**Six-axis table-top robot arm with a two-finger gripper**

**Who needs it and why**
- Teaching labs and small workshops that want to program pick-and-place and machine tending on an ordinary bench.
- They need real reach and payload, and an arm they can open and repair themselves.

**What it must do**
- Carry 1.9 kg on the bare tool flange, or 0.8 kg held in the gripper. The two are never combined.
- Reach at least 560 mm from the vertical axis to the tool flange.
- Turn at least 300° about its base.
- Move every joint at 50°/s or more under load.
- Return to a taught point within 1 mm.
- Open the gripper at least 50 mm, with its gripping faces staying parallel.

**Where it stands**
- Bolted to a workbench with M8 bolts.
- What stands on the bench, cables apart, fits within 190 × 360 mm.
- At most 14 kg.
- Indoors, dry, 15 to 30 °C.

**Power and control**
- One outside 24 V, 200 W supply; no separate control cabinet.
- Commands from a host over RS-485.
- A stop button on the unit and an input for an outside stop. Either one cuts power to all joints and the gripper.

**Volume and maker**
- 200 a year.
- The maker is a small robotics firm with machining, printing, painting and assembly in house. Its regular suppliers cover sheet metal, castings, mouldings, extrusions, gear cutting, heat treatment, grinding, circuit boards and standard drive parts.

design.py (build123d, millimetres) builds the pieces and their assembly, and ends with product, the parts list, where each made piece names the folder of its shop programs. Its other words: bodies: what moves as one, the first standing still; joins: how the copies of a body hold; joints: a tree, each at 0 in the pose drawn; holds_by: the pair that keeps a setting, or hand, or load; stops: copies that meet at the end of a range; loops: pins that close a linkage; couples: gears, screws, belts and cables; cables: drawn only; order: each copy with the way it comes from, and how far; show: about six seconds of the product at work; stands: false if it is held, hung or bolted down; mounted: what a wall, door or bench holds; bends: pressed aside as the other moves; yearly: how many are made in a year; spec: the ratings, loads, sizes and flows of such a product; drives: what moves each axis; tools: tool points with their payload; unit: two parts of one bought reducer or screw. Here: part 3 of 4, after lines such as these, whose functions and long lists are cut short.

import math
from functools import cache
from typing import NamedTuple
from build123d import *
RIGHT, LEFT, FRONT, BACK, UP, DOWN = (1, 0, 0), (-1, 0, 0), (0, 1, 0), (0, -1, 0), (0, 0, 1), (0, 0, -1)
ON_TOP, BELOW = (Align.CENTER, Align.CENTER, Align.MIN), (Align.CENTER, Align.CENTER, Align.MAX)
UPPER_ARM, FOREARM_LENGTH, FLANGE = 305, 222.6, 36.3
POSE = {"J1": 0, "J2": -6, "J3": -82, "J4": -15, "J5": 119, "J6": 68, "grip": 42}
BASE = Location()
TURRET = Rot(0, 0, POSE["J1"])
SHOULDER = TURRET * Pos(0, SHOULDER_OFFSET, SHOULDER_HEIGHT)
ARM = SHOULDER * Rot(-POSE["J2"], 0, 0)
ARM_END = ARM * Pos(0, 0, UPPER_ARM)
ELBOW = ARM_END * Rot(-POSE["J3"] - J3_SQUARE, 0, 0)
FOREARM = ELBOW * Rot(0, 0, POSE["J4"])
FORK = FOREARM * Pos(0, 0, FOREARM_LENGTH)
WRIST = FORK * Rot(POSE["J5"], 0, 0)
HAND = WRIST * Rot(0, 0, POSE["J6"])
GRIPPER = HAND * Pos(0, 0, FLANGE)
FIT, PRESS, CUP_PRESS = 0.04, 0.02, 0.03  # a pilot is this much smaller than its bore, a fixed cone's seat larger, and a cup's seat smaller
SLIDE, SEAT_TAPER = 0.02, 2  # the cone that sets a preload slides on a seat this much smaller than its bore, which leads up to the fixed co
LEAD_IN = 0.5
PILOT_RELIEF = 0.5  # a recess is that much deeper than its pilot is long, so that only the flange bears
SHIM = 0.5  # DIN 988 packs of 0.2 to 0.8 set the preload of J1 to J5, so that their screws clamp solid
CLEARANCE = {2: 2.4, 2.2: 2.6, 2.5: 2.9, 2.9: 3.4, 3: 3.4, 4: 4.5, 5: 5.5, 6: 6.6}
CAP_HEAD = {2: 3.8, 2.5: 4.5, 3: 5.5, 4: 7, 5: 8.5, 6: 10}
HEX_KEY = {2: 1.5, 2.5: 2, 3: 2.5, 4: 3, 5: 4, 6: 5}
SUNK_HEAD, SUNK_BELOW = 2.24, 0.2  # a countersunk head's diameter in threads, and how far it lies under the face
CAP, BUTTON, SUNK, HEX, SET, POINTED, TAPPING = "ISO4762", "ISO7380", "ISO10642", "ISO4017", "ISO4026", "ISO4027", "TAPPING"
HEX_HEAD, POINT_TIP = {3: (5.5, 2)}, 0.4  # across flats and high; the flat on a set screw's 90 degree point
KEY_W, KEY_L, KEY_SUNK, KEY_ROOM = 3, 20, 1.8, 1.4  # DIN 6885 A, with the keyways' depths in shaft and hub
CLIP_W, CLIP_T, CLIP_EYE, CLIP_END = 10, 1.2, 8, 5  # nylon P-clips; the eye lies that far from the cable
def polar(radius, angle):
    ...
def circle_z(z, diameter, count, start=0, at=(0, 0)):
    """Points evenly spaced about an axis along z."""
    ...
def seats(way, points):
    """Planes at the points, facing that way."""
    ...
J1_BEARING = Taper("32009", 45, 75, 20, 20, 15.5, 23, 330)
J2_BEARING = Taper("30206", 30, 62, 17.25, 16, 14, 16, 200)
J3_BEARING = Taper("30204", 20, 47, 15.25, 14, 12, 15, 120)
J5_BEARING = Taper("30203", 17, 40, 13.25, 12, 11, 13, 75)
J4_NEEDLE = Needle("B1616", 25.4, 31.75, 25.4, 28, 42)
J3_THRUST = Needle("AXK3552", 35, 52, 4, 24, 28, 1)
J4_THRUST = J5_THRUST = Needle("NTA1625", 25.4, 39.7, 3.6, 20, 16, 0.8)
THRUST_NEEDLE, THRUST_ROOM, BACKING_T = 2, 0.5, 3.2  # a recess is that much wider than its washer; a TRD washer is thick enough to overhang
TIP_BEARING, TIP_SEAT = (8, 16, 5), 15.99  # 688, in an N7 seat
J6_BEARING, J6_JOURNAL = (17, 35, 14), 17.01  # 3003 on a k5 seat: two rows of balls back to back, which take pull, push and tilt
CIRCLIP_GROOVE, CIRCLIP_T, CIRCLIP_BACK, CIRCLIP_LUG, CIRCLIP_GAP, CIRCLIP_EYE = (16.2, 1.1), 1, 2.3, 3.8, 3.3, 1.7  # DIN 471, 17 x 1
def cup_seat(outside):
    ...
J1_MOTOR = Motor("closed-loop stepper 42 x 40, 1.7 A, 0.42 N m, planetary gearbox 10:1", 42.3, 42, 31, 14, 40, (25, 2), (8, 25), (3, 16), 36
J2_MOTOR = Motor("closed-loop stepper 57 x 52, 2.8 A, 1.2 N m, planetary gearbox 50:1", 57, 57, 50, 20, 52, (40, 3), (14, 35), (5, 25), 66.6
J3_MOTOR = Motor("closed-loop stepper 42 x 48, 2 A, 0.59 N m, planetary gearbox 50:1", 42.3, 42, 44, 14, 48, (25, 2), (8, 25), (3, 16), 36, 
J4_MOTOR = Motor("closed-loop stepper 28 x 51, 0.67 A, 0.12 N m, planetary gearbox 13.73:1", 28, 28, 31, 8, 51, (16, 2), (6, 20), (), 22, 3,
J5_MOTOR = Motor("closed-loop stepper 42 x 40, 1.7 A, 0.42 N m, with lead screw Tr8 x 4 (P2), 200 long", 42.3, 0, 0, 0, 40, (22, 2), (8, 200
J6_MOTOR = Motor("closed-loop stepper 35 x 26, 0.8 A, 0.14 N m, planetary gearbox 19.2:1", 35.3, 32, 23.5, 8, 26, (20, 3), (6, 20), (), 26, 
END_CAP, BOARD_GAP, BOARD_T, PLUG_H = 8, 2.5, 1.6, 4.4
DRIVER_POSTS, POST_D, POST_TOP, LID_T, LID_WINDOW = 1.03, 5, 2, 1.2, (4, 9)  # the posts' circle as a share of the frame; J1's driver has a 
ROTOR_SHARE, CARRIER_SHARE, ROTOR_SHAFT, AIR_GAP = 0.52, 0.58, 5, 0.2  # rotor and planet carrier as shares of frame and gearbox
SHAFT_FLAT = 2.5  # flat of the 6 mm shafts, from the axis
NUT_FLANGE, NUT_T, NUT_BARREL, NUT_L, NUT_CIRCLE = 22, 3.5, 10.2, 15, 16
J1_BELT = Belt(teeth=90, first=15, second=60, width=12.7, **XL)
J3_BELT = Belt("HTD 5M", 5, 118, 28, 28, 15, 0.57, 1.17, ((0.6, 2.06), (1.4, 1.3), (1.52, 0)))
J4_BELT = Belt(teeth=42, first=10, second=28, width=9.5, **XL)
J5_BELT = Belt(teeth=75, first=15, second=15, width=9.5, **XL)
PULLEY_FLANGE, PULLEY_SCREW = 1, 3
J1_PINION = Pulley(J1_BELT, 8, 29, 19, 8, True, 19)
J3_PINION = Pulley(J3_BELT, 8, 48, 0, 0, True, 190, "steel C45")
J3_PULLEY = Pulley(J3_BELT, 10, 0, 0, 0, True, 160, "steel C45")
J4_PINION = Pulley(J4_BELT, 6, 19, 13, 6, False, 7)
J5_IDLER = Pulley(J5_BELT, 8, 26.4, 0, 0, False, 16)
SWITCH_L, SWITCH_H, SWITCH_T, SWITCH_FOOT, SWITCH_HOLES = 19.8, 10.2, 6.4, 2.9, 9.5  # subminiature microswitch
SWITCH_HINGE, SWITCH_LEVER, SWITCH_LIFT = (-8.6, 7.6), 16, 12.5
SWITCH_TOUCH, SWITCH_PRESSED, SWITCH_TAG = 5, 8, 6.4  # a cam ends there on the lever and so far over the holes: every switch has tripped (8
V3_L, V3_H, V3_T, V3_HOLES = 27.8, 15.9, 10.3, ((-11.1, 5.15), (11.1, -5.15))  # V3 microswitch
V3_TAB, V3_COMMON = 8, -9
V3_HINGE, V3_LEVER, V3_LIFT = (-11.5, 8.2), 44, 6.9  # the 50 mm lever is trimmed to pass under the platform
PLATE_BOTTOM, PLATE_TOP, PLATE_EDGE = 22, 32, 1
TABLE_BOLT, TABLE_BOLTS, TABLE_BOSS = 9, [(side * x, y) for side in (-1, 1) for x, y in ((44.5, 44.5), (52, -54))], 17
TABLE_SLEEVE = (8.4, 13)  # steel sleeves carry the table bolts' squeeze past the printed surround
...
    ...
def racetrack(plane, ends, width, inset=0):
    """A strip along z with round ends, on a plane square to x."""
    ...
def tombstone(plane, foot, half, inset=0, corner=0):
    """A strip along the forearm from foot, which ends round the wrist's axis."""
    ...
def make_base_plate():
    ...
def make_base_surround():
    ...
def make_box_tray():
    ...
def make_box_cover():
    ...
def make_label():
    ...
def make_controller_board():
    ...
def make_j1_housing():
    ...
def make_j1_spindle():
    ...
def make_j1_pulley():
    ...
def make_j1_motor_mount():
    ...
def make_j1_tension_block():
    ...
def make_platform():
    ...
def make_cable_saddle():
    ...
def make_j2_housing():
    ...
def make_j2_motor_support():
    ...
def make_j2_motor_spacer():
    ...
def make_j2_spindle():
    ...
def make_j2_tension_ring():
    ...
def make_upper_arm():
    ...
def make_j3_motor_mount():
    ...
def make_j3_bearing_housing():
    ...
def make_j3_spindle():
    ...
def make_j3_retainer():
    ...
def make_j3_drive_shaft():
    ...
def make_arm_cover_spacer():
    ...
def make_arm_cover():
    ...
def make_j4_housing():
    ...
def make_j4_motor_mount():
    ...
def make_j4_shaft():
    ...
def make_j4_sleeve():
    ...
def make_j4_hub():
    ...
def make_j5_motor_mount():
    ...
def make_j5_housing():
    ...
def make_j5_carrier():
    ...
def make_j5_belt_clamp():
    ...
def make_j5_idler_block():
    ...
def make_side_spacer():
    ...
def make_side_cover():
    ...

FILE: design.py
def make_j6_bearing_arm():
    outer, inner = BEARING_ARM_X
    thick = inner - outer
    with BuildPart() as arm:
        extrude(tombstone(Plane.YZ.offset(outer), BEARING_ARM_FOOT, J5_HALF_Y, 0, 2), amount=thick, dir=RIGHT)
        with Locations(*seats(LEFT, [(outer, 0, FOREARM_LENGTH)])):
            Cylinder(CAP_D / 2, outer - J5_BOSS_X, align=ON_TOP)
        bore((J5_BOSS_X, 0, FOREARM_LENGTH), LEFT, cup_seat(J5_BEARING.outside), J5_BEARING.cup, 0.3)
        bore((J5_CUP_BACK, 0, FOREARM_LENGTH), LEFT, *J5_RELIEF, 0)
        bore((inner, 0, FOREARM_LENGTH), RIGHT, J5_THRUST.outside + THRUST_ROOM, inner - J5_THRUST_X, 0.3)
        bore((inner, 0, FOREARM_LENGTH), RIGHT, J5_WEB_BORE, thick, 0)
        bore((outer, 0, BEARING_ARM_HOLE[1]), LEFT, BEARING_ARM_HOLE[0], thick, 0)
        extrude(racetrack(Plane.YZ.offset(outer), TRIP_ENDS, TRIP_SLOT), amount=thick, mode=Mode.SUBTRACT)
        tapped_holes(BEARING_ARM_SCREWS, FOREARM)
        tapped_holes(J5_SWITCH_SCREWS, FOREARM)
        holes(seats(RIGHT, ARM_DOWELS), ARM_DOWEL[0] + 0.02, ARM_DOWEL[1] / 2 + 1.5)
    return arm.part


def make_j5_cap():
    with BuildPart() as cap:
        turned(J5_CAP, Axis.X)
        clearance_holes(POST_SCREW, WRIST)
    return cap.part


def make_j5_pulley():
    with BuildPart() as pulley:
        turned(J5_PULLEY, Axis.X)
        belt_grooves(Plane.YZ.offset(WRIST_PULLEY_X[1]), J5_BELT.second, WRIST_PULLEY_X[2] - WRIST_PULLEY_X[1])
        clearance_holes(WRIST_PULLEY_SCREWS, WRIST)
    return pulley.part


# ================================================================ J6
def make_j6_housing():
    half, (rear, front) = J6_HOUSING_W / 2, J6_HOUSING_Z
    with BuildPart() as housing:
        block((-half, half), (-half, half), J6_HOUSING_Z)
        chamfer(housing.edges().filter_by(Axis.Z), J6_HOUSING_EDGE)
        turned([(POST_END, 0), (POST_END, J5_BEARING.bore - SLIDE, LEAD_IN), (POST_SHOULDER, J5_BEARING.bore - SLIDE), (POST_SHOULDER, J5_THRUST.bore - FIT, LEAD_IN), (-half, J5_THRUST.bore - FIT), (-half, 0)], Axis.X)
        bore((0, 0, front), UP, J6_BEARING[1], front - J6_BEARING_Z[0])
        bore((0, 0, front), UP, J6_ROOM, front - J6_WALL_Z[1], 0)
        bore((0, 0, front), UP, J6_MOTOR.pilot[0] + 0.1, front - rear, 0)
        bore((0, 0, rear), DOWN, J6_ROOM, J6_WALL_Z[0] - rear)
        bore((half, 0, 0), RIGHT, WRIST_SPIGOT[0], WRIST_SPIGOT[1] + PILOT_RELIEF, 0.3)
        clearance_holes(J6_MOTOR_SCREWS, WRIST)
        tapped_holes(POST_SCREW, WRIST)
        tapped_holes(WRIST_PULLEY_SCREWS, WRIST)
        tapped_holes(J6_CAP_SCREWS, WRIST)
        tapped_holes(WRIST_CLIP_SCREW, WRIST)
        holes(J6_SET_SCREW.places(-half, WRIST), KEY_ACCESS, half)  # the key's way to the set screw
    return housing.part


def make_j6_bearing_cap():
    half, thick = J6_HOUSING_W / 2, J6_CAP_TOP - J6_HOUSING_Z[1]
    width, reach, corner = J6_EAR
    with BuildPart() as cap:
        with BuildSketch(Plane.XY.offset(J6_HOUSING_Z[1])) as shape:
            Rectangle(J6_HOUSING_W, J6_HOUSING_W)
            chamfer(shape.vertices(), J6_HOUSING_EDGE)
            with Locations((-SWITCH_TOUCH, -reach / 2)):  # the switch's ear
                Rectangle(width, reach)
            fillet([v for v in shape.vertices() if v.Y < 0.01 - half and abs(v.X) < half - 2 * J6_HOUSING_EDGE], corner)
        extrude(amount=thick)
        bore((0, 0, J6_CAP_TOP), UP, J6_CAP_BORE, thick, 0)
        bore((0, 0, J6_HOUSING_Z[1]), DOWN, J6_BEARING[1] + 0.1, J6_BEARING_Z[1] - J6_HOUSING_Z[1], 0.3)
        clearance_holes(J6_CAP_SCREWS, WRIST)
        tapped_holes(J6_SWITCH_SCREWS, WRIST, thick)
    return cap.part


def make_gripper_mount():
    with BuildPart() as mount:
        turned(GRIPPER_MOUNT)
        turned([(MOUNT_GROOVE[0], CIRCLIP_GROOVE[0]), (MOUNT_GROOVE[0], MOUNT_NECK), (MOUNT_GROOVE[1], MOUNT_NECK), (MOUNT_GROOVE[1], CIRCLIP_GROOVE[0])], mode=Mode.SUBTRACT)
        bore((*TOOL_DOWEL_AT, FLANGE), UP, TOOL_DOWEL[0], TOOL_DOWEL_SUNK + 1, 0)
        tapped_holes(GRIPPER_SCREWS, HAND)
        tapped_holes(J6_CAM, HAND)
        set_screw_holes(J6_SET_SCREW, HAND, 1.5, 1)
    return mount.part


# ================================================================ gripper
def gripper_base_outline():
    """The upright plate, from the end of the bend."""
    half = [(FOOT_W / 2, SHEET + SHEET_BEND), *GRIPPER_OUTLINE]
    with BuildSketch() as shape:
        outline(half + [(-x, z) for x, z in reversed(half)])
        fillet([v for v in shape.vertices() if v.Y > half[0][1] + 1], GRIPPER_CORNER)
        with Locations((-GEAR_PIVOT[0], GEAR_PIVOT[1])):
            Circle(HORN_D / 2 + 0.5, mode=Mode.SUBTRACT)
    return shape.sketch


def gripper_foot_outline():
    """The foot on the flange, up to the start of the bend."""
    with BuildSketch() as shape:
        outline([(-FOOT_W / 2, FOOT_END), (FOOT_W / 2, FOOT_END), (FOOT_W / 2, PLATE_Y - SHEET_BEND), (-FOOT_W / 2, PLATE_Y - SHEET_BEND)])
        fillet(shape.vertices().group_by(Axis.Y)[0], 8)
    return shape.sketch


def make_gripper_base():
    with BuildPart() as base:
        extrude(gripper_foot_outline(), amount=SHEET)
        extrude(Plane.XZ.offset(-PLATE_Y) * gripper_base_outline(), amount=SHEET, dir=FRONT)
        with BuildSketch(Plane.YZ):  # the bend
            with Locations((PLATE_Y - SHEET_BEND, SHEET + SHEET_BEND)):
                Circle(SHEET_BEND + SHEET)
                Circle(SHEET_BEND, mode=Mode.SUBTRACT)
                Rectangle(4 * SHEET, 4 * SHEET, align=(Align.MIN, Align.MAX), mode=Mode.INTERSECT)
        extrude(amount=FOOT_W / 2, both=True)
        bore((0, 0, SHEET), UP, MOUNT_SPIGOT[0], SHEET, 0)
        with BuildSketch():
            with Locations(TOOL_DOWEL_AT):
                SlotOverall(*DOWEL_SLOT, rotation=90)
        extrude(amount=SHEET, mode=Mode.SUBTRACT)
        clearance_holes(GRIPPER_SCREWS, GRIPPER)
        tapped_holes(SERVO_SCREWS, GRIPPER, SHEET)
        tapped_holes(PIVOT_SCREWS, GRIPPER, SHEET)
    return base.part


def make_gripper_top_plate():
    half = [(GEAR_PIVOT[0] + 6, GEAR_PIVOT[1] - 8), (GEAR_PIVOT[0] + 9, GEAR_PIVOT[1] + 4), (LINK_PIVOT[0] + 4, LINK_PIVOT[1] + 5)]
    with BuildPart() as plate:
        with BuildSketch() as shape:
            outline(half + [(-x, z) for x, z in reversed(half)])
            fillet(shape.vertices(), 5)
            with Locations(*FIXED_PIVOTS):
                Circle(CLEARANCE[3] / 2, mode=Mode.SUBTRACT)
            with Locations((-GEAR_PIVOT[0], GEAR_PIVOT[1])):  # the way to the horn's screw
                Circle(3.5, mode=Mode.SUBTRACT)
        extrude(amount=SHEET / 2, both=True)
    return plate.part


def toothed_link_outline(first_gap, gaps):
    """A link along y with a sector of teeth; first_gap counts in pitches from the line of centres."""
    pitch = 360 / GEAR_TEETH
    angles = [180 + POSE["grip"] + (first_gap + k) * pitch for k in range(gaps)]
    with BuildSketch() as shape:
        Circle(GEAR_TIP)
        outline([(0, 0), *[polar(3 * GEAR_TIP, angles[0] + (angles[-1] - angles[0]) * k / 4) for k in range(5)]], Mode.INTERSECT)
        Circle(GEAR_MODULE * (GEAR_TEETH / 2 - 1.25))
        with Locations(*[Rot(0, 0, angle) for angle in angles]):
            outline(tooth_gap(GEAR_MODULE, GEAR_TEETH, 20, GEAR_PLAY), Mode.SUBTRACT)
        with Locations((0, LINK_L / 2)):
            SlotCenterToCenter(LINK_L, LINK_W, rotation=90)
        with Locations((0, LINK_L)):
            Circle(PIVOT_HOLE / 2, mode=Mode.SUBTRACT)
    return shape.sketch


def make_drive_link():
    with BuildPart() as link:
        extrude(toothed_link_outline(-3, 6), amount=LINK_T / 2, both=True)
        bore((0, 0, LINK_T / 2), UP, 6, LINK_T, 0)
        clearance_holes(HORN_SCREWS, DRIVE_LINK)
    return link.part


def make_toothed_link():
    with BuildPart() as link:
        extrude(toothed_link_outline(-2.5, 6), amount=LINK_T / 2, both=True)
        bore((0, 0, LINK_T / 2), UP, PIVOT_HOLE, LINK_T, 0)
    return link.part


def make_guide_link():
    with BuildPart() as link:
        with BuildSketch():
            with Locations((0, LINK_L / 2)):
                SlotCenterToCenter(LINK_L, LINK_W, rotation=90)
            with Locations((0, 0), (0, LINK_L)):
                Circle(PIVOT_HOLE / 2, mode=Mode.SUBTRACT)
        extrude(amount=LINK_T / 2, both=True)
    return link.part


def make_pivot_bush():
    with BuildPart() as bush:
        turned(PIVOT_BUSH_PROFILE)
    return bush.part


def make_finger_carrier():
    with BuildPart() as carrier:
        with BuildSketch() as shape:
            outline([(0, 0), FINGER_HOLES[1], FINGER_HOLES[0], LINK_STEP])
            offset(amount=CARRIER_END)
            with Locations((0, 0), LINK_STEP):
                Circle(1.5, mode=Mode.SUBTRACT)
            with Locations(*FINGER_HOLES):
                Circle(CLEARANCE[3] / 2, mode=Mode.SUBTRACT)
        extrude(amount=SHEET / 2, both=True)
    return carrier.part


def finger_back(v):
    """The finger's slanted back at that height."""
    return FINGER_BACK + (FINGER_FACE + FINGER_END - FINGER_BACK) * (v - FINGER_ROOT[1]) / (FINGER_TIP - FINGER_ROOT[1])


def finger_outline():
    return [(FINGER_FACE, FINGER_ROOT[0]), (FINGER_BACK, FINGER_ROOT[0]), (FINGER_BACK, FINGER_ROOT[1]), (finger_back(FINGER_TIP), FINGER_TIP), (FINGER_FACE, FINGER_TIP)]


def make_finger():
    cell = (FINGER_SOLID - FINGER_ROOT[1]) / FINGER_CELLS
    with BuildPart() as finger:
        with BuildSketch():
            outline(finger_outline())
            for k in range(FINGER_CELLS):  # fin-ray cells: the finger wraps round what it holds
                low, high = FINGER_ROOT[1] + k * cell, FINGER_ROOT[1] + (k + 1) * cell - FINGER_RIB
                outline([(FINGER_FACE + FINGER_SKIN, low), (finger_back(low) - FINGER_SKIN, low), (finger_back(high) - FINGER_SKIN, high), (FINGER_FACE + FINGER_SKIN, high)], Mode.SUBTRACT)
        extrude(amount=FINGER_W / 2, both=True, taper=FINGER_DRAFT)
        holes(seats(UP, [(x, y, FINGER_W / 2) for x, y in FINGER_HOLES]), CLEARANCE[3], FINGER_W)
    return finger.part


def make_finger_pad():
    face, back = FINGER_FACE - PAD_T, finger_back(PAD_CAP) + PAD_T - 0.5
    with BuildPart() as pad:
        with BuildSketch() as shape:
            outline([(face, FINGER_ROOT[1]), (FINGER_FACE, FINGER_ROOT[1]), (FINGER_FACE, PAD_CAP), (back, PAD_CAP), (face + 6, PAD_TIP), (face, PAD_TIP)])
            fillet(shape.vertices().group_by(Axis.Y)[-1], 2.5)
            outline(finger_outline(), Mode.SUBTRACT)
        extrude(amount=FINGER_W / 2, both=True)
    return pad.part


# ================================================================ standard parts
@cache
def make_screw(standard, m, length):
    key = HEX_KEY.get(m, 0.6 * m) * {CAP: 1, SET: 0.6, POINTED: 0.6}.get(standard, 0.8)
    head = {CAP: [(0, CAP_HEAD.get(m, 0)), (m, CAP_HEAD.get(m, 0), 0.1 * m), (m, 0)],
            BUTTON: [(0, 1.9 * m if m < 6 else 10.5), (0.1 * m, 1.9 * m if m < 6 else 10.5), (0.35 * m, 1.5 * m), (0.55 * m, 0.85 * m), (0.55 * m, 0)],
            TAPPING: [(0, 1.9 * m), (0.45 * m, 1.9 * m), (0.83 * m, 1.25 * m), (0.83 * m, 0)],
            SUNK: [(0, SUNK_HEAD * m), (0, 0)]}.get(standard, [(0, 0)])
    point = {TAPPING: [(-length, 0.2 * m), (0.8 * m - length, m)], POINTED: [(-length, POINT_TIP), ((m - POINT_TIP) / 2 - length, m)]}.get(standard, [(-length, m, 0.11 * m)])
    with BuildPart() as screw:
        turned([(-length, 0), *point, ((1 - SUNK_HEAD) * m / 2 if standard == SUNK else 0, m), *head])
        with BuildSketch(Plane.XY.offset(head[-1][0])):
            RegularPolygon((HEX_HEAD[m][0] if standard == HEX else key) / 2, 6, major_radius=False)
        if standard == HEX:
            extrude(amount=HEX_HEAD[m][1])
        else:
            extrude(amount=-0.45 * m, mode=Mode.SUBTRACT)
    return screw.part


@cache
def make_ring(inside, outside, height):
    """Washers, sleeves and bushes."""
    with BuildPart() as ring:
        turned([(0, inside), (0, outside), (height, outside), (height, inside)])
    return ring.part


@cache
def make_pin(d, length):
    with BuildPart() as pin:
        turned([(0, 0), (0, d, 0.1 * d), (length, d, 0.1 * d), (length, 0)])
    return pin.part


@cache
def make_nut(thread, flats, height, collar=0):
    with BuildPart() as nut:
        with BuildSketch():
            RegularPolygon(flats / 2, 6, major_radius=False)
        extrude(amount=height)
        if collar:
            Cylinder(0.47 * flats, height + collar, align=ON_TOP)
        Hole(thread / 2)
    return nut.part


def make_key(length):
    with BuildPart() as key:
        with BuildSketch():
            SlotOverall(length, KEY_W)
        extrude(amount=KEY_W)
    return key.part


def make_circlip():
    inner, across = CIRCLIP_GROOVE[0] / 2, CIRCLIP_GAP / 2 + CIRCLIP_EYE
    down = math.sqrt((inner + CIRCLIP_LUG - CIRCLIP_EYE) ** 2 - across**2)
    with BuildPart() as ring:
        with BuildSketch():
            with Locations((0, 0.2 * CIRCLIP_BACK)):  # the ring thins toward its lugs
                Circle(inner + 0.8 * CIRCLIP_BACK)
            with Locations((-across, -0.6 * inner), (across, -0.6 * inner)):
                Rectangle(2 * CIRCLIP_EYE, inner, align=(Align.CENTER, Align.MAX))
            Circle(inner + CIRCLIP_LUG, mode=Mode.INTERSECT)
            Circle(inner, mode=Mode.SUBTRACT)
            Rectangle(CIRCLIP_GAP, 2 * inner, align=(Align.CENTER, Align.MAX), mode=Mode.SUBTRACT)
            with Locations((-across, -down), (across, -down)):
                Circle(CIRCLIP_EYE / 2, mode=Mode.SUBTRACT)
        extrude(amount=CIRCLIP_T)
    return ring.part


def make_insert(m, outside, length):
    with BuildPart() as insert:
        turned([(-length, m), (-length, outside), (0, outside), (0, m)])
    return insert.part


def make_ball_race(bore, outside, width, inner):
    """A ring of a small ball bearing; the balls are drawn as a rib on the inner one."""
    gap = (bore + outside) / 2 + (0 if inner else 0.1)
    side, groove = 1.5 if inner else 1.45, gap + 2
    seat = bore if inner else outside
    with BuildPart() as race:
        turned([(0, seat, 0.2), (0, gap), (side, gap), (side, groove), (width - side, groove), (width - side, gap), (width, gap), (width, seat, 0.2)])
    return race.part


def make_shim(bore, outside):
    return make_ring(bore + 0.1, outside, SHIM)


@cache
def make_clip(d):
    """A P-clip, drawn closed, with its two legs as one."""
    eye = d / 2 + CLIP_EYE
    with BuildPart() as clip:
        with BuildSketch(Plane.XZ):
            Rectangle(eye + CLIP_END, 2 * CLIP_T, align=Align.MIN)
            with Locations((0, d / 2 + CLIP_T)):
                Circle(d / 2 + CLIP_T)
                Circle(d / 2, mode=Mode.SUBTRACT)
        extrude(amount=CLIP_W / 2, both=True)
        fillet(clip.edges().filter_by(Axis.Z).group_by(Axis.X)[-1], 0.4 * CLIP_W)
        bore((eye, 0, 2 * CLIP_T), UP, 4.4, 2 * CLIP_T, 0)
    return clip.part


def raceway(bearing, z):
    """The diameter of a taper bearing's outer raceway, z from the cup's back."""
    return bearing.outside - 0.07 * bearing.outside - (bearing.cup - z) * 0.48


@cache
def make_bearing_cup(bearing):
    with BuildPart() as cup:
        turned([(0, raceway(bearing, 0)), (0, bearing.outside, 0.8), (bearing.cup, bearing.outside), (bearing.cup, raceway(bearing, bearing.cup))])
    return cup.part


@cache
def make_bearing_cone(bearing):
    roller, length, middle = 0.21 * (bearing.outside - bearing.bore), 0.6 * bearing.cone, 0.62 * bearing.cup
    lean, front = math.degrees(math.atan(0.24)), bearing.width - bearing.cone
    track = lambda z: raceway(bearing, z) - 2 * roller
    rib = middle + 0.55 * length
    with BuildPart() as cone:
        turned([(front, bearing.bore), (front, max(track(front), bearing.bore + 2)), (rib, track(rib)), (rib, track(rib) + 0.7 * roller), (bearing.width, track(rib) + 0.7 * roller), (bearing.width, bearing.bore, 0.8)])
        with PolarLocations((raceway(bearing, middle) - 1.03 * roller) / 2 - 0.04, bearing.rollers):
            with Locations(Pos(0, 0, middle) * Rot(0, lean, 0)):
                Cylinder(roller / 2, length)
    return cone.part


@cache
def make_needle_cup(bearing):
    lip, inner = bearing.bore + 1, bearing.outside - 2
    with BuildPart() as cup:
        turned([(0, lip), (0, bearing.outside, 0.5), (bearing.width, bearing.outside, 0.5), (bearing.width, lip), (bearing.width - 1, lip), (bearing.width - 1, inner), (1, inner), (1, lip)])
    return cup.part


@cache
def make_needles(bearing):
    needle = (bearing.outside - 2 - bearing.bore) / 2
    middle = bearing.bore + needle
    with BuildPart() as needles:
        turned([(1.1, middle - 0.4 * needle), (1.1, middle + 0.5 * needle), (bearing.width - 1.1, middle + 0.5 * needle), (bearing.width - 1.1, middle - 0.4 * needle)])
        with Locations((0, 0, bearing.width / 2)):
            with PolarLocations(middle / 2, bearing.needles):
                Cylinder(needle / 2 - 0.01, bearing.width - 3.6)
    return needles.part


def make_thrust_washer(bearing):
    return make_ring(bearing.bore + 0.1, bearing.outside, bearing.washer)


@cache
def make_thrust_cage(bearing):
    low, high, inside, outside = bearing.washer, bearing.washer + THRUST_NEEDLE, bearing.bore + 0.1, bearing.outside
    with BuildPart() as cage:  # the ring of needles between the cage's rims
        turned([(low + 0.4, inside), (low + 0.4, inside + 2.5), (low, inside + 2.5), (low, outside - 2.5), (low + 0.4, outside - 2.5), (low + 0.4, outside),
                (high - 0.4, outside), (high - 0.4, outside - 2.5), (high, outside - 2.5), (high, inside + 2.5), (high - 0.4, inside + 2.5), (high - 0.4, inside)])
    return cage.part


def motor_square(motor, top, length):
    with BuildSketch(Plane.XY.offset(top)) as square:
        Rectangle(motor.frame, motor.frame)
        chamfer(square.vertices(), 0.065 * motor.frame if motor is J2_MOTOR else 0.106 * motor.frame)
    extrude(square.sketch, amount=-length)


def motor_tail(motor):
    return -motor.gear_l - motor.adapter - motor.stack


def rotor_bore(motor, diameter):
    bore((0, 0, 0), UP, diameter, -motor_tail(motor), 0)


def motor_threads(motor):
    """The mounting threads: in the output face, but on the shoulder's gearbox in its square flange."""
    return circle_z(-motor.gear_l if motor is J2_MOTOR else 0, motor.circle, 4, 45)


def make_motor_head(motor):
    """The gearbox with the stepper's front cap."""
    with BuildPart() as head:
        motor_square(motor, -motor.gear_l, motor.adapter + END_CAP)
        if motor.gear_l:
            Cylinder(motor.gear_d / 2, motor.gear_l, align=BELOW)
            for z in (-0.25 * motor.gear_l, -0.7 * motor.gear_l):  # joints of the ring gear
                turned([(z, motor.gear_d - 0.8), (z, motor.gear_d + 1), (z - 0.5, motor.gear_d + 1), (z - 0.5, motor.gear_d - 0.8)], mode=Mode.SUBTRACT)
            bore((0, 0, -END_CAP), UP, CARRIER_SHARE * motor.gear_d + 2, motor.gear_l - END_CAP, 0)
        Cylinder(motor.pilot[0] / 2, motor.pilot[1], align=ON_TOP)
        bore((0, 0, motor.pilot[1]), UP, motor.shaft[0] + 0.1, motor.pilot[1] + END_CAP, 0)
        rotor_bore(motor, ROTOR_SHAFT + 0.1)
        holes(seats(UP, motor_threads(motor)), motor.m, motor.tapped)
    return head.part


def make_motor_stator(motor):
    with BuildPart() as stator:
        motor_square(motor, motor_tail(motor) + motor.stack - END_CAP, motor.stack - 2 * END_CAP)
        if motor is J2_MOTOR:  # terminal box
            block((motor.frame / 2, motor.frame / 2 + 9), (-18, 18), (motor_tail(motor) + END_CAP, motor_tail(motor) + motor.stack - END_CAP))
        if motor is J3_MOTOR:
            block((-12, 18), (-motor.frame / 2, -motor.frame / 2 - 20), (motor_tail(motor) + 1 + END_CAP, motor_tail(motor) + motor.stack - END_CAP))
        rotor_bore(motor, ROTOR_SHARE * motor.frame + 2 * AIR_GAP)
    return stator.part


def make_motor_cap(motor):
    with BuildPart() as cap:
        motor_square(motor, motor_tail(motor) + END_CAP, END_CAP)
        rotor_bore(motor, ROTOR_SHAFT + 0.1)
    return cap.part


def make_motor_driver(motor):
    """The driver board on its four posts, with its encoder chip, power stage and display."""
    tail, board = motor_tail(motor), motor_tail(motor) - BOARD_GAP - BOARD_T
    with BuildPart() as driver:
        motor_square(motor, tail - BOARD_GAP, BOARD_T)
        with Locations(*circle_z(tail, DRIVER_POSTS * motor.frame, 4, 45)):
            Cylinder(POST_D / 2, BOARD_GAP + BOARD_T + POST_TOP, align=BELOW)
        block((-2.5, 2.5), (-2.5, 2.5), (tail - 1, tail - BOARD_GAP))
        block((-0.12 * motor.frame, 0.25 * motor.frame), (-0.28 * motor.frame, 0.28 * motor.frame), (board, board - PLUG_H))
    return driver.part


def make_motor_lid(motor):
    """A plate on the driver's posts, with a window over the display."""
    board = motor_tail(motor) - BOARD_GAP - BOARD_T
    with BuildPart() as lid:
        motor_square(motor, board - PLUG_H, LID_T)
        with Locations(*circle_z(board - POST_TOP, DRIVER_POSTS * motor.frame, 4, 45)):
            Cylinder(POST_D / 2, PLUG_H - POST_TOP, align=BELOW)
        with Locations((0.1 * motor.frame, 0, board - PLUG_H)):
            Box(*LID_WINDOW, LID_T, align=BELOW, mode=Mode.SUBTRACT)
    return lid.part


def motor_plug(motor):
    """The mouth of the driver's keyed socket, which faces -x."""
    return -motor.frame / 2, 0, motor_tail(motor) - BOARD_GAP - BOARD_T - PLUG_H / 2


def make_motor_socket(motor):
    x, _, z = motor_plug(motor)
    with BuildPart() as socket:
        block((x, x + 7), (-0.22 * motor.frame, 0.22 * motor.frame), (z - PLUG_H / 2, z + PLUG_H / 2))
        block((x, x + 4), (1 - 0.22 * motor.frame, 0.22 * motor.frame - 1), (z - PLUG_H / 2 + 0.7, z + PLUG_H / 2 - 0.7), Mode.SUBTRACT)
    return socket.part


def rotor_profile(motor):
    """From the encoder's magnet at the tail to the front of the toothed stack."""
    tail, d = motor_tail(motor), ROTOR_SHARE * motor.frame
    back, front = tail + END_CAP + 0.5, tail + motor.stack - END_CAP - 0.5
    return [(tail, 0), (tail, ROTOR_SHAFT), (back, ROTOR_SHAFT), (back, d), (front, d)]


def make_motor_rotor(motor):
    """The rotor, with the gearbox's sun wheel on its shaft."""
    profile = rotor_profile(motor)
    with BuildPart() as rotor:
        turned([*profile, (profile[-1][0], ROTOR_SHAFT), (3 - motor.gear_l, ROTOR_SHAFT), (3 - motor.gear_l, 0)])
    return rotor.part


def make_motor_shaft(motor):
    """The output shaft on its planet carriers; the lead screw is its stepper's own shaft."""
    d, length = motor.shaft
    if motor.gear_l:
        carrier = CARRIER_SHARE * motor.gear_d
        root = [(3.5 - motor.gear_l, 0), (3.5 - motor.gear_l, carrier), (-END_CAP - 0.5, carrier)]
    else:
        root, d = rotor_profile(motor), d - FIT
    with BuildPart() as shaft:
        turned([*root, (root[-1][0], d), (length, d, LEAD_IN), (length, 0)])
        if motor.key:
            width, key_length = motor.key
            with BuildSketch(Plane.YZ):
                with Locations((0, length - 3 - key_length / 2)):
                    SlotOverall(key_length, width, rotation=90)
            extrude(amount=d / 2 + 0.4 * width)
        elif motor is not J5_MOTOR:
            block((SHAFT_FLAT, d), (-d, d), (motor.pilot[1] + 2, length), Mode.SUBTRACT)
    return shaft.part

def make_lead_nut():
    with BuildPart() as nut:
        Cylinder(NUT_FLANGE / 2, NUT_T, align=BELOW)
        with Locations((0, 0, -NUT_T - 1.5)):
            Cylinder(NUT_BARREL / 2, NUT_L, align=ON_TOP)
        Hole(J5_MOTOR.shaft[0] / 2 + 0.05)
        holes(seats(UP, circle_z(0, NUT_CIRCLE, 4)), 3.5, NUT_T)
    return nut.part


def make_belt(belt, groove):
    r1, r2, centres, lean = belt.radius(belt.first), belt.radius(belt.second), belt.centres, belt.lean
    run, wrap = centres * math.cos(lean), r2 * (math.pi - 2 * lean)

    def point(s, height):
        """s along the loop from the top of the first pulley, height over the pitch line."""
        s %= belt.pitch * belt.teeth
        if s < run:
            return (r1 + height) * math.sin(lean) + s * math.cos(lean), (r1 + height) * math.cos(lean) - s * math.sin(lean)
        if s < run + wrap:
            x, y = polar(r2 + height, math.degrees(math.pi / 2 - lean - (s - run) / r2))
            return centres + x, y
        if s < 2 * run + wrap:
            s -= run + wrap
            return centres + (r2 + height) * math.sin(lean) - s * math.cos(lean), -(r2 + height) * math.cos(lean) - s * math.sin(lean)
        return polar(r1 + height, math.degrees(lean - math.pi / 2 - (s - 2 * run - wrap) / r1))

    half = [(along, -belt.land - depth) for along, depth in belt.tooth]
    tooth = [(-along, height) for along, height in half[::-1]] + half + [(belt.pitch / 2, -belt.land)]
    (x1, y1), (x2, y2) = point(0, belt.back), point(run, belt.back)
    with BuildPart() as loop:
        with BuildSketch():
            with BuildLine():
                Line((x1, y1), (x2, y2))
                ThreePointArc((x2, y2), (centres + r2 + belt.back, 0), (x2, -y2))
                Line((x2, -y2), (x1, -y1))
                ThreePointArc((x1, -y1), (-r1 - belt.back, 0), (x1, y1))
            make_face()
            outline([point(belt.shift(groove) + k * belt.pitch + along, height) for k in range(belt.teeth) for along, height in tooth], Mode.SUBTRACT)
        extrude(amount=belt.width / 2, both=True)
    return loop.part


@cache
def make_pulley(pulley):
    belt, face = pulley.belt, pulley.half - PULLEY_FLANGE * bool(pulley.flange)
    radius = belt.outside(belt.first) / 2
    groove = [(radius - depth - 0.1, along + 0.05) for along, depth in belt.tooth] + [(radius + 1, belt.tooth[-1][0] + 0.3)]
    with BuildPart() as wheel:
        with BuildSketch():
            Circle(radius)
            with PolarLocations(0, belt.first):
                outline(groove + [(x, -y) for x, y in reversed(groove)], Mode.SUBTRACT)
        extrude(amount=face, both=True)
        if pulley.flange:
            with Locations(*[(0, 0, side * (face + PULLEY_FLANGE / 2)) for side in (-1, 1)]):
                Cylinder(pulley.flange / 2, PULLEY_FLANGE)
        if pulley.hub_l:
            with Locations((0, 0, -pulley.half)):
                Cylinder(pulley.hub_d / 2, pulley.hub_l, align=BELOW)
        if pulley is not J5_IDLER:
            bore((radius + 1, 0, pulley.screw_z), RIGHT, PULLEY_SCREW, radius + 1, 0)
        Hole(pulley.bore / 2 + 0.02)
        if pulley.keyed:
            block((0, pulley.bore / 2 + KEY_ROOM), (-KEY_W / 2, KEY_W / 2), (-pulley.half - pulley.hub_l, pulley.half), Mode.SUBTRACT)
    return wheel.part


def lever_root(hinge, case_t, mode=Mode.ADD):
    """A lever's hinge, as a bent end that sticks in a slot of the case"""
    depth = 1.2 if hinge is V3_HINGE else 4
    block((hinge[0] - 0.3, hinge[0] + 0.3), (hinge[1] - depth, hinge[1] + 0.2), (case_t / 2 - 1.8, case_t / 2 + 1.8), mode)


@cache
def make_switch():
    with BuildPart() as case:
        block((-SWITCH_L / 2, SWITCH_L / 2), (-SWITCH_FOOT, SWITCH_H - SWITCH_FOOT), (0, SWITCH_T))
        chamfer(case.edges().filter_by(Axis.Z), 0.4)
        for x in (-8, 0.8, 8):  # solder tags
            block((x - 0.25, x + 0.25), (-SWITCH_FOOT - SWITCH_TAG, -SWITCH_FOOT), (1.6, SWITCH_T - 1.6))
        holes(seats(UP, [(side * SWITCH_HOLES / 2, 0, SWITCH_T) for side in (-1, 1)]), 2.35, SWITCH_T)
        lever_root(SWITCH_HINGE, SWITCH_T, Mode.SUBTRACT)
    return case.part


def make_v3_switch():
    with BuildPart() as case:
        Box(V3_L, V3_H, V3_T, align=ON_TOP)
        fillet(case.edges().filter_by(Axis.Z), 1)
        for y in (4.5, -1.5):  # the contacts' tabs
            block((V3_L / 2, V3_L / 2 + V3_TAB), (y - 0.25, y + 0.25), (2.75, V3_T - 2.75))
        block((V3_COMMON - 0.25, V3_COMMON + 0.25), (-V3_H / 2 - V3_TAB, -V3_H / 2), (2.75, V3_T - 2.75))
        holes(seats(UP, [(x, y, V3_T) for x, y in V3_HOLES]), 3.1, V3_T)
        lever_root(V3_HINGE, V3_T, Mode.SUBTRACT)
    return case.part


@cache
def make_lever(hinge, lift, length, case_t):
    with BuildPart() as lever:
        with Locations(Pos(*hinge, case_t / 2) * Rot(0, 0, lift)):
            Box(length, 0.3, 3.6, align=(Align.MIN, Align.CENTER, Align.CENTER))
        lever_root(hinge, case_t)
    return lever.part


def make_button_body():
    with BuildPart() as body:
        turned([(-30, 0), (-30, 17), (-16, 17), (-16, BUTTON_D), (0, BUTTON_D), (0, 22), (2, 22, 0.8), (2, 14.7), (-0.6 - BUTTON_TRAVEL, 14.7), (-0.6 - BUTTON_TRAVEL, 0)])
        for x in (-4.75, 0, 4.75):  # solder tags
            block((x - 0.25, x + 0.25), (-1.4, 1.4), (-37, -30))
    return body.part


def make_button():
    with BuildPart() as button:
        turned([(-0.5, 0), (-0.5, 14.5), (2.3, 14.5, 0.25), (2.3, 0)])
    return button.part


@cache
def make_socket(pins):
    with BuildPart() as socket:
        turned([(-7.5, 0), (-7.5, SOCKET_D), (-2.5, SOCKET_D), (-2.5, 19), (0, 19), (0, SOCKET_D), (11.5, SOCKET_D, 0.4), (11.5, 13.2), (1, 13.2), (1, 0)])
        with Locations(*circle_z(-12, 7.6, pins)):
            Cylinder(1, 21.5, align=ON_TOP)
    return socket.part


def make_gland():
    with BuildPart() as gland:
        turned([(-GLAND_THREAD, GLAND_BORE), (-GLAND_THREAD, GLAND_D), (8, GLAND_D), (8, 24), (GLAND_L, 24, 4), (GLAND_L, GLAND_BORE)])
        for start, height in ((0, 6), (8, 9)):  # the hexagons of body and dome nut
            with BuildSketch(Plane.XY.offset(start)):
                RegularPolygon(12.5, 6, major_radius=False)
                Circle(GLAND_BORE / 2, mode=Mode.SUBTRACT)
            extrude(amount=height)
    return gland.part


def make_servo_case():
    middle = SERVO_AXIS - SERVO_L / 2
    with BuildPart() as case:
        block((SERVO_AXIS - SERVO_L, SERVO_AXIS), (-SERVO_W / 2, SERVO_W / 2), (-SERVO_DOWN, SERVO_UP))
        fillet(case.edges().filter_by(Axis.Z), 1)
        with BuildSketch():
            with Locations((middle, 0)):
                RectangleRounded(54.5, SERVO_W, 1.6)
            with Locations(*SERVO_HOLES):
                Circle(2.2, mode=Mode.SUBTRACT)
        extrude(amount=SERVO_EAR)
        Cylinder(6.5, SERVO_UP + 1.6, align=ON_TOP)
        bore((0, 0, SERVO_UP + 1.6), UP, 6, 4, 0)
    return case.part


def make_servo_output():
    """The spline with its round metal horn and that horn's screw."""
    with BuildPart() as output:
        turned([(SERVO_UP - 2.2, 0), (SERVO_UP - 2.2, 5.9), (SERVO_UP + 1.9, 5.9), (SERVO_UP + 1.9, 9), (HORN_TOP - 2.5, 9), (HORN_TOP - 2.5, HORN_D), (HORN_TOP, HORN_D), (HORN_TOP, 5.5), (HORN_TOP + 2, 5.5, 0.6), (HORN_TOP + 2, 0)])
        holes(seats(UP, circle_z(HORN_TOP, HORN_CIRCLE, 4, 45)), 3, 2.5)
    return output.part


def fitted(screws):
    return [place * make_screw(screws.standard, screws.m, screws.length) for place in screws.places(screws.drop)]


def facing(way, x=0, y=0, z=0):
    return Location(Plane((x, y, z), z_dir=way))


# ================================================================ places of the bought units
J1_BEARINGS = [facing(DOWN, z=J1_CUPS[0]), facing(UP, z=J1_CUPS[1])]
J2_BEARINGS = [SHOULDER * facing(LEFT, J2_CUPS[0]), SHOULDER * facing(RIGHT, J2_CUPS[1])]
J3_BEARING_AT, J5_BEARING_AT, J6_BEARING_AT = ARM_END * facing(LEFT, J3_CUP_BACK), FORK * facing(LEFT, J5_CUP_BACK), WRIST * Pos(0, 0, J6_BEARING_Z[0])
J3_THRUST_AT, J5_THRUST_AT = ARM_END * facing(RIGHT, J3_CUP_X[1]), FORK * facing(RIGHT, J5_THRUST_X)
J4_THRUSTS = [ELBOW * facing(DOWN, z=J4_HOUSING_Z[0]), ELBOW * facing(UP, z=J4_HOUSING_Z[1])]
J4_NEEDLES_AT = [ELBOW * Pos(0, 0, z) for z in J4_NEEDLES]
J5_MOTOR_AT = FOREARM * Pos(0, 0, J5_MOUNT_Z[0]) * Rot(0, 0, 90)
TIP_BEARING_AT = FOREARM * Pos(0, 0, WINDOW_Z[1])
IDLER_AT = J5_BELT_AT * Rot(0, 0, J5_BELT.first_groove(J5_GROOVE))
SWITCHES = [J2_SWITCH, J3_SWITCH, J4_SWITCH, J6_SWITCH]
HARNESS_CLIPS, BRANCH_CLIPS = [SADDLE_CLIP, ELBOW_CLIP], [DECK_CLIP, WRIST_CLIP]
SHIMS = {"J1": (J1_BEARING.bore, 55), "J2": (J2_BEARING.bore, 42), "J3": (J3_BEARING.bore, 28), "J4": (28, 40), "J5": (J5_BEARING.bore, 24)}
KNUCKLES = {name: screws.places() for name, screws in KNUCKLE_SCREWS.items()}
MOTORS = {"J1": (J1_MOTOR, J1_MOTOR_AT), "J2": (J2_MOTOR, J2_MOTOR_AT), "J3": (J3_MOTOR, J3_MOTOR_AT), "J4": (J4_MOTOR, J4_MOTOR_AT), "J5": (J5_MOTOR, J5_MOTOR_AT), "J6": (J6_MOTOR, J6_MOTOR_AT)}
J2_DRIVER_AT = J2_MOTOR_AT * Rot(0, 0, 90)  # the socket faces back, so that its lead passes high over the J1 motor

GEARED = {"J1": ("base", "J1 motor"), "J2": ("turret", "J2"), "J3": ("upper arm", "J3 motor"), "J4": ("elbow", "J4 motor"), "J6": ("wrist", "J6")}  # the body that carries a gearbox, and its output's joint


def shaft_place(motor_at, turned_like):
    """A motor's shaft, turned like the pulley that it carries."""
    return Location(Plane(motor_at.position, x_dir=Plane(turned_like).x_dir, z_dir=Plane(motor_at).z_dir))


def far_washer(place, bearing):
    return place * Pos(0, 0, bearing.washer + THRUST_NEEDLE)


if __name__ == "__main__":
    assembly = Compound(children=[
        BASE * make_base_plate(),  # Base plate-1
        BASE * make_base_surround(),  # Base surround-1
        *[Pos(x, y, 0) * make_ring(*TABLE_SLEEVE, PLATE_BOTTOM) for x, y in TABLE_BOLTS],  # Table bolt sleeve
        BASE * make_box_tray(),  # Box tray-1
        *[place * make_insert(*BOX_INSERT) for place in BOX_SCREWS.places(BOX_SCREWS.grip)],  # Box insert
        BASE * make_box_cover(),  # Box cover-1
        BASE * make_label(),  # Label-1
        Pos(0, BOX_MID, BOARD_Z) * make_controller_board(),  # Controller board-1
        BUTTON_AT * make_button_body(),  # Stop switch-1
        BUTTON_AT * make_button(),  # Stop button-1
        BUTTON_AT * Pos(0, 0, -BOX_WALL - 3) * make_nut(BUTTON_D, 22, 3),  # Stop switch nut-1
        SOCKETS["Supply"] * make_socket(SOCKET_PINS["Supply"]),  # Supply socket-1
        SOCKETS["Host"] * make_socket(SOCKET_PINS["Host"]),  # Host socket-1
        *[place * Pos(0, 0, BOX_WALL) * make_nut(SOCKET_D, 18, 2) for place in SOCKETS.values()],  # Socket nut
        *[place * make_gland() for place in GLANDS],  # Cable gland
        *[place * Pos(0, 0, -BOX_WALL - 4) * make_nut(GLAND_D, 26, 4) for place in GLANDS],  # Gland nut
        BASE * make_j1_housing(),  # J1 housing-1
        *[place * make_bearing_cup(J1_BEARING) for place in J1_BEARINGS],  # J1 bearing cup
        *[place * make_bearing_cone(J1_BEARING) for place in J1_BEARINGS],  # J1 bearing cone
        TURRET * make_j1_spindle(),  # J1 spindle-1
        Pos(0, 0, J1_CONES[1]) * make_shim(*SHIMS["J1"]),  # J1 shim-1
        TURRET * make_j1_pulley(),  # J1 pulley-1
        BASE * make_j1_motor_mount(),  # J1 motor mount-1
        BASE * make_j1_tension_block(),  # J1 tension block-1
        shaft_place(J1_MOTOR_AT, J1_PINION_AT) * make_motor_shaft(J1_MOTOR),  # J1 motor shaft-1
        J1_PINION_AT * make_pulley(J1_PINION),  # J1 pinion-1
        J1_BELT_AT * make_belt(J1_BELT, J1_GROOVE),  # J1 belt-1
        J1_SWITCH * make_v3_switch(),  # J1 switch-1
        J1_SWITCH * make_lever(V3_HINGE, V3_LIFT, V3_LEVER, V3_T),  # J1 switch lever-1
        TURRET * make_platform(),  # Platform-1
        TURRET * make_cable_saddle(),  # Cable saddle-1
        *[SHOULDER * Pos(x, y, z - J2_DOWEL[1] / 2) * make_pin(*J2_DOWEL) for x, y, z in J2_DOWELS],  # J2 dowel
        SHOULDER * make_j2_housing(),  # J2 housing-1
        SHOULDER * make_j2_motor_support(),  # J2 motor support-1
        SHOULDER * make_j2_motor_spacer(),  # J2 motor spacer-1
        *[place * make_bearing_cup(J2_BEARING) for place in J2_BEARINGS],  # J2 bearing cup
        *[place * make_bearing_cone(J2_BEARING) for place in J2_BEARINGS],  # J2 bearing cone
        J2_SHAFT_AT * make_motor_shaft(J2_MOTOR),  # J2 motor shaft-1
        ARM * make_j2_spindle(),  # J2 spindle-1
        ARM * facing(RIGHT, J2_CONES[1]) * make_shim(*SHIMS["J2"]),  # J2 shim-1
        ARM * make_j2_tension_ring(),  # J2 tension ring-1
        ARM * make_upper_arm(),  # Upper arm-1
        J3_MOUNT * make_j3_motor_mount(),  # J3 motor mount-1
        shaft_place(J3_MOTOR_AT, J3_PINION_AT) * make_motor_shaft(J3_MOTOR),  # J3 motor shaft-1
        J3_PINION_AT * make_pulley(J3_PINION),  # J3 pinion-1
        J3_PULLEY_AT * make_pulley(J3_PULLEY),  # J3 pulley-1
        J3_BELT_AT * make_belt(J3_BELT, J3_GROOVE),  # J3 belt-1
        ARM * make_arm_cover_spacer(),  # Arm cover spacer-1
        ARM * make_arm_cover(),  # Arm cover-1
        ARM_END * make_j3_bearing_housing(),  # J3 bearing housing-1
        J3_BEARING_AT * make_bearing_cup(J3_BEARING),  # J3 bearing cup-1
        J3_BEARING_AT * make_bearing_cone(J3_BEARING),  # J3 bearing cone-1
        *[place * make_thrust_washer(J3_THRUST) for place in (J3_THRUST_AT, far_washer(J3_THRUST_AT, J3_THRUST))],  # J3 thrust washer
        J3_THRUST_AT * make_thrust_cage(J3_THRUST),  # J3 thrust cage-1
        ELBOW * make_j3_spindle(),  # J3 spindle-1
        ELBOW * facing(LEFT, J3_CONE_BACK) * make_shim(*SHIMS["J3"]),  # J3 shim-1
        ELBOW * make_j3_retainer(),  # J3 retainer-1
        ELBOW * make_j3_drive_shaft(),  # J3 drive shaft-1
        ELBOW * Pos(J3_KEYS["spindle"][0], 0, KEY_SEAT) * make_key(J3_KEYS["spindle"][1]),  # J3 spindle key-1
        ELBOW * Pos(J3_KEYS["pulley"][0], 0, KEY_SEAT) * make_key(J3_KEYS["pulley"][1]),  # J3 key-1
        ELBOW * make_j4_housing(),  # J4 housing-1
        *[place * make_needle_cup(J4_NEEDLE) for place in J4_NEEDLES_AT],  # J4 needle cup
        *[place * make_needles(J4_NEEDLE) for place in J4_NEEDLES_AT],  # J4 needles
        ELBOW * Pos(0, 0, J4_FLOORS[1]) * make_shim(*SHIMS["J4"]),  # J4 shim-1
        *[place * Pos(0, 0, J4_THRUST.washer - BACKING_T) * make_ring(J4_THRUST.bore + 0.1, J4_THRUST.outside, BACKING_T) for place in J4_THRUSTS],  # J4 backing washer
        *[far_washer(place, J4_THRUST) * make_thrust_washer(J4_THRUST) for place in J4_THRUSTS],  # J4 thrust washer
        *[place * make_thrust_cage(J4_THRUST) for place in J4_THRUSTS],  # J4 thrust cage
        ELBOW * make_j4_motor_mount(),  # J4 motor mount-1
        ELBOW * facing(RIGHT, J3_CAM_END, *J3_CAM_AT) * make_pin(*J3_CAM_PIN),  # J3 cam pin-1
        shaft_place(J4_MOTOR_AT, J4_PINION_AT) * make_motor_shaft(J4_MOTOR),  # J4 motor shaft-1
        J4_PINION_AT * make_pulley(J4_PINION),  # J4 pinion-1
        J4_BELT_AT * make_belt(J4_BELT, J4_GROOVE),  # J4 belt-1
        FOREARM * make_j4_shaft(),  # J4 shaft-1
        FOREARM * make_j4_sleeve(),  # J4 sleeve-1
        FOREARM * make_j4_hub(),  # J4 hub-1
        FOREARM * make_j5_motor_mount(),  # J5 motor mount-1
        J5_MOTOR_AT * make_motor_shaft(J5_MOTOR),  # J5 motor shaft-1
        FOREARM * make_j5_housing(),  # J5 housing-1
        TIP_BEARING_AT * make_ball_race(*TIP_BEARING, inner=False),  # Tip bearing outer ring-1
        TIP_BEARING_AT * make_ball_race(*TIP_BEARING, inner=True),  # Tip bearing inner ring-1
        *[FOREARM * Pos(x, y, J5_HOUSING_Z[1] - ROD_L) * make_pin(ROD_D, ROD_L) for x, y in RODS],  # Guide rod
        CARRIER * make_j5_carrier(),  # J5 carrier-1
        *[CARRIER * Pos(x, y, z) * make_ring(ROD_D + 0.03, *BUSH) for z in BUSH_Z for x, y in RODS],  # Carrier bush
        CARRIER * Pos(0, 0, -CARRIER_T / 2) * make_lead_nut(),  # Lead nut-1
        CARRIER * make_j5_belt_clamp(),  # J5 belt clamp-1
        CARRIER * facing(LEFT, RISER_X, 0, TRIP_Z) * make_pin(*TRIP_PIN),  # J5 trip pin-1
        FOREARM * make_j5_idler_block(),  # J5 idler block-1
        FOREARM * facing(RIGHT, IDLER_STUD[1], 0, IDLER_Z) * make_ring(*IDLER_WASHER),  # J5 idler washer-1
        IDLER_AT * make_pulley(J5_IDLER),  # J5 idler-1
        J5_BELT_AT * make_belt(J5_BELT, J5_GROOVE),  # J5 belt-1
        FOREARM * make_side_spacer(),  # Side spacer-1
        FOREARM * make_side_cover(),  # Side cover-1
        *[FOREARM * facing(LEFT, x + ARM_DOWEL[1] / 2, y, z) * make_pin(*ARM_DOWEL) for x, y, z in ARM_DOWELS],  # Bearing arm dowel
        FOREARM * make_j6_bearing_arm(),  # J6 bearing arm-1
        J5_BEARING_AT * make_bearing_cup(J5_BEARING),  # J5 bearing cup-1
        J5_BEARING_AT * make_bearing_cone(J5_BEARING),  # J5 bearing cone-1
        *[place * make_thrust_washer(J5_THRUST) for place in (J5_THRUST_AT, far_washer(J5_THRUST_AT, J5_THRUST))],  # J5 thrust washer
        J5_THRUST_AT * make_thrust_cage(J5_THRUST),  # J5 thrust cage-1
        WRIST * facing(LEFT, J5_CONE_BACK) * make_shim(*SHIMS["J5"]),  # J5 shim-1
        WRIST * make_j5_cap(),  # J5 cap-1
        WRIST * make_j5_pulley(),  # J5 pulley-1
        WRIST * make_j6_housing(),  # J6 housing-1
        WRIST * make_j6_bearing_cap(),  # J6 bearing cap-1
        J6_BEARING_AT * make_ball_race(*J6_BEARING, inner=False),  # J6 bearing outer ring-1
        J6_BEARING_AT * make_ball_race(*J6_BEARING, inner=True),  # J6 bearing inner ring-1
        HAND * Pos(0, 0, J6_BEARING_Z[0] - CIRCLIP_T) * make_circlip(),  # J6 circlip-1
        shaft_place(J6_MOTOR_AT, HAND * Rot(0, 0, J6_SET_ANGLE)) * make_motor_shaft(J6_MOTOR),  # J6 motor shaft-1
        HAND * make_gripper_mount(),  # Gripper mount-1
        GRIPPER * Pos(*TOOL_DOWEL_AT, -TOOL_DOWEL_SUNK) * make_pin(*TOOL_DOWEL),  # Tool dowel-1
        GRIPPER * make_gripper_base(),  # Gripper base-1
        flat(1, (0, 0), TOP_PLATE_Y + SHEET / 2) * make_gripper_top_plate(),  # Gripper top plate-1
        SERVO_AT * make_servo_case(),  # Servo-1
        SERVO_AT * Rot(0, 0, -POSE["grip"]) * make_servo_output(),  # Servo output-1
        *[SERVO_AT * Pos(x, y, SERVO_EAR) * make_ring(3.2, 6, SERVO_SPACER) for x, y in SERVO_HOLES],  # Servo spacer
        *[place * make_ring(3.2, 7, WASHER_T) for place in SERVO_SCREWS.places(WASHER_T) + [k * Pos(0, 0, -WASHER_T) for side in SIDES for k in KNUCKLES[side]]],  # Washer
        *[place * make_pivot_bush() for place in PIVOT_SCREWS.places(PIVOT_SCREWS.grip) + [k * Pos(0, 0, -WASHER_T - PIVOT_BUSH[1]) for side in SIDES for k in KNUCKLES[side]]],  # Pivot bush
        DRIVE_LINK * make_drive_link(),  # Drive link-1
        flat(1, GEAR_PIVOT, LINK_Y, POSE["grip"]) * make_toothed_link(),  # Toothed link-1
        *[flat(side, LINK_PIVOT, LINK_Y, POSE["grip"]) * make_guide_link() for side in SIDES.values()],  # Guide link
        *[flat(side, KNUCKLE, PLATE_Y + SHEET / 2) * make_finger_carrier() for side in SIDES.values()],  # Finger carrier
        *[flat(side, KNUCKLE, PLATE_Y - FINGER_W / 2) * make_finger() for side in SIDES.values()],  # Finger
        *[flat(side, KNUCKLE, PLATE_Y - FINGER_W / 2) * make_finger_pad() for side in SIDES.values()],  # Finger pad
        *[place * make_ring(3.2, 7, WASHER_T) for screws in FINGER_SCREWS.values() for place in screws.places(screws.grip + WASHER_T)],  # Finger washer
        *[place * Rot(180, 0, 0) * make_nut(3, 5.5, 2.4, 1.6) for screws in FINGER_SCREWS.values() for place in screws.places(screws.grip + WASHER_T)],  # Finger nut
        *[clip.place * make_clip(clip.d) for clip in HARNESS_CLIPS],  # Harness clip
        *[clip.place * make_clip(clip.d) for clip in BRANCH_CLIPS],  # Branch clip
        *[place * make_switch() for place in SWITCHES],  # Home switch
        *[place * make_lever(SWITCH_HINGE, SWITCH_LIFT, SWITCH_LEVER, SWITCH_T) for place in SWITCHES],  # Home switch lever
        J5_SWITCH * make_switch(),  # J5 switch-1
        J5_SWITCH * make_lever(SWITCH_HINGE, J5_SWITCH_LIFT, SWITCH_LEVER, SWITCH_T),  # J5 switch lever-1
        J1_MOTOR_AT * make_motor_head(J1_MOTOR),  # J1 motor head-1
        J1_MOTOR_AT * make_motor_stator(J1_MOTOR),  # J1 motor stator-1

        J1_MOTOR_AT * make_motor_cap(J1_MOTOR),  # J1 motor end cap-1
        J1_MOTOR_AT * make_motor_driver(J1_MOTOR),  # J1 motor driver-1
        J1_MOTOR_AT * make_motor_socket(J1_MOTOR),  # J1 motor socket-1
        J1_MOTOR_AT * make_motor_lid(J1_MOTOR),  # J1 motor lid-1
        J1_MOTOR_AT * make_motor_rotor(J1_MOTOR),  # J1 motor rotor-1
        J2_MOTOR_AT * make_motor_head(J2_MOTOR),  # J2 motor head-1
        J2_MOTOR_AT * make_motor_stator(J2_MOTOR),  # J2 motor stator-1
        J2_MOTOR_AT * make_motor_cap(J2_MOTOR),  # J2 motor end cap-1
        J2_DRIVER_AT * make_motor_driver(J2_MOTOR),  # J2 motor driver-1
        J2_DRIVER_AT * make_motor_socket(J2_MOTOR),  # J2 motor socket-1
        J2_MOTOR_AT * make_motor_rotor(J2_MOTOR),  # J2 motor rotor-1
        J3_MOTOR_AT * make_motor_head(J3_MOTOR),  # J3 motor head-1
        J3_MOTOR_AT * make_motor_stator(J3_MOTOR),  # J3 motor stator-1
        J3_MOTOR_AT * make_motor_cap(J3_MOTOR),  # J3 motor end cap-1
        J3_MOTOR_AT * make_motor_driver(J3_MOTOR),  # J3 motor driver-1
        J3_MOTOR_AT * make_motor_socket(J3_MOTOR),  # J3 motor socket-1
        J3_MOTOR_AT * make_motor_rotor(J3_MOTOR),  # J3 motor rotor-1
        J4_MOTOR_AT * make_motor_head(J4_MOTOR),  # J4 motor head-1
        J4_MOTOR_AT * make_motor_stator(J4_MOTOR),  # J4 motor stator-1
        J4_MOTOR_AT * make_motor_cap(J4_MOTOR),  # J4 motor end cap-1
        J4_MOTOR_AT * make_motor_driver(J4_MOTOR),  # J4 motor driver-1
        J4_MOTOR_AT * make_motor_socket(J4_MOTOR),  # J4 motor socket-1
        J4_MOTOR_AT * make_motor_rotor(J4_MOTOR),  # J4 motor rotor-1
        J5_MOTOR_AT * make_motor_head(J5_MOTOR),  # J5 motor head-1
        J5_MOTOR_AT * make_motor_stator(J5_MOTOR),  # J5 motor stator-1
        J5_MOTOR_AT * make_motor_cap(J5_MOTOR),  # J5 motor end cap-1
        J5_MOTOR_AT * make_motor_driver(J5_MOTOR),  # J5 motor driver-1
        J5_MOTOR_AT * make_motor_socket(J5_MOTOR),  # J5 motor socket-1
        J6_MOTOR_AT * make_motor_head(J6_MOTOR),  # J6 motor head-1
        J6_MOTOR_AT * make_motor_stator(J6_MOTOR),  # J6 motor stator-1
        J6_MOTOR_AT * make_motor_cap(J6_MOTOR),  # J6 motor end cap-1
        J6_MOTOR_AT * make_motor_driver(J6_MOTOR),  # J6 motor driver-1
        J6_MOTOR_AT * make_motor_socket(J6_MOTOR),  # J6 motor socket-1
        J6_MOTOR_AT * make_motor_rotor(J6_MOTOR),  # J6 motor rotor-1
        *fitted(SURROUND_SCREWS),  # Surround screw
        *fitted(TRAY_SCREWS),  # Tray screw
        *fitted(BOARD_SCREWS),  # Board screw
        *fitted(BOX_SCREWS),  # Box screw
        *fitted(J1_HOUSING_SCREWS),  # J1 housing screw
        *fitted(J1_PULLEY_SCREWS),  # J1 pulley screw
        *fitted(J1_MOTOR_SCREWS),  # J1 motor screw
        *fitted(J1_MOUNT_SCREWS),  # J1 mount screw
        *fitted(BLOCK_SCREWS),  # Tension block screw
        *fitted(J1_TENSION_SCREWS),  # J1 tension screw
        *fitted(J1_PINION_SCREW),  # J1 pinion screw
        *fitted(J1_SWITCH_SCREWS),  # J1 switch screw
        *fitted(J1_CAM),  # J1 cam screw
        *fitted(PLATFORM_SCREWS),  # Platform screw
        *fitted(J2_HOUSING_SCREWS),  # J2 housing screw
        *fitted(SUPPORT_SCREWS),  # J2 support screw
        *fitted(J2_MOTOR_SCREWS),  # J2 motor screw
        *fitted(TIE_SCREWS),  # J2 tie screw
        *fitted(J2_FLANGE_SCREWS),  # J2 flange screw
        *fitted(RING_SCREWS),  # J2 ring screw
        *fitted(J2_KEY_SCREW),  # J2 key screw
        *fitted(J2_STOP),  # J2 stop screw
        *fitted(J2_SWITCH_SCREWS),  # J2 switch screw
        *fitted(SADDLE_SCREWS),  # Saddle screw
        *fitted(SADDLE_CLIP_SCREW),  # Saddle clip screw
        *fitted(DECK_CLIP_SCREW),  # Deck clip screw
        *fitted(J3_MOTOR_SCREWS),  # J3 motor screw
        *fitted(J3_MOUNT_SCREWS),  # J3 mount screw
        *fitted(J3_CUP_SCREWS),  # J3 cup screw
        *fitted(J3_FLANGE_SCREWS),  # J3 flange screw
        *fitted(RETAINER_SCREWS),  # J3 retainer screw
        *fitted(J3_SHAFT_SCREW),  # J3 shaft screw
        *fitted(J3_PINION_SCREW),  # J3 pinion screw
        *fitted(J3_PULLEY_SCREW),  # J3 pulley screw
        *fitted(SPACER_SCREWS),  # Arm spacer screw
        *fitted(COVER_SCREWS),  # Arm cover screw
        *fitted(J3_STOP),  # J3 stop screw
        *fitted(J3_SWITCH_SCREWS),  # J3 switch screw
        *fitted(J4_MOUNT_SCREWS),  # J4 mount screw
        *fitted(J4_MOTOR_SCREWS),  # J4 motor screw
        *fitted(J4_PINION_SCREW),  # J4 pinion screw
        *fitted(J4_HUB_SCREWS),  # J4 hub screw
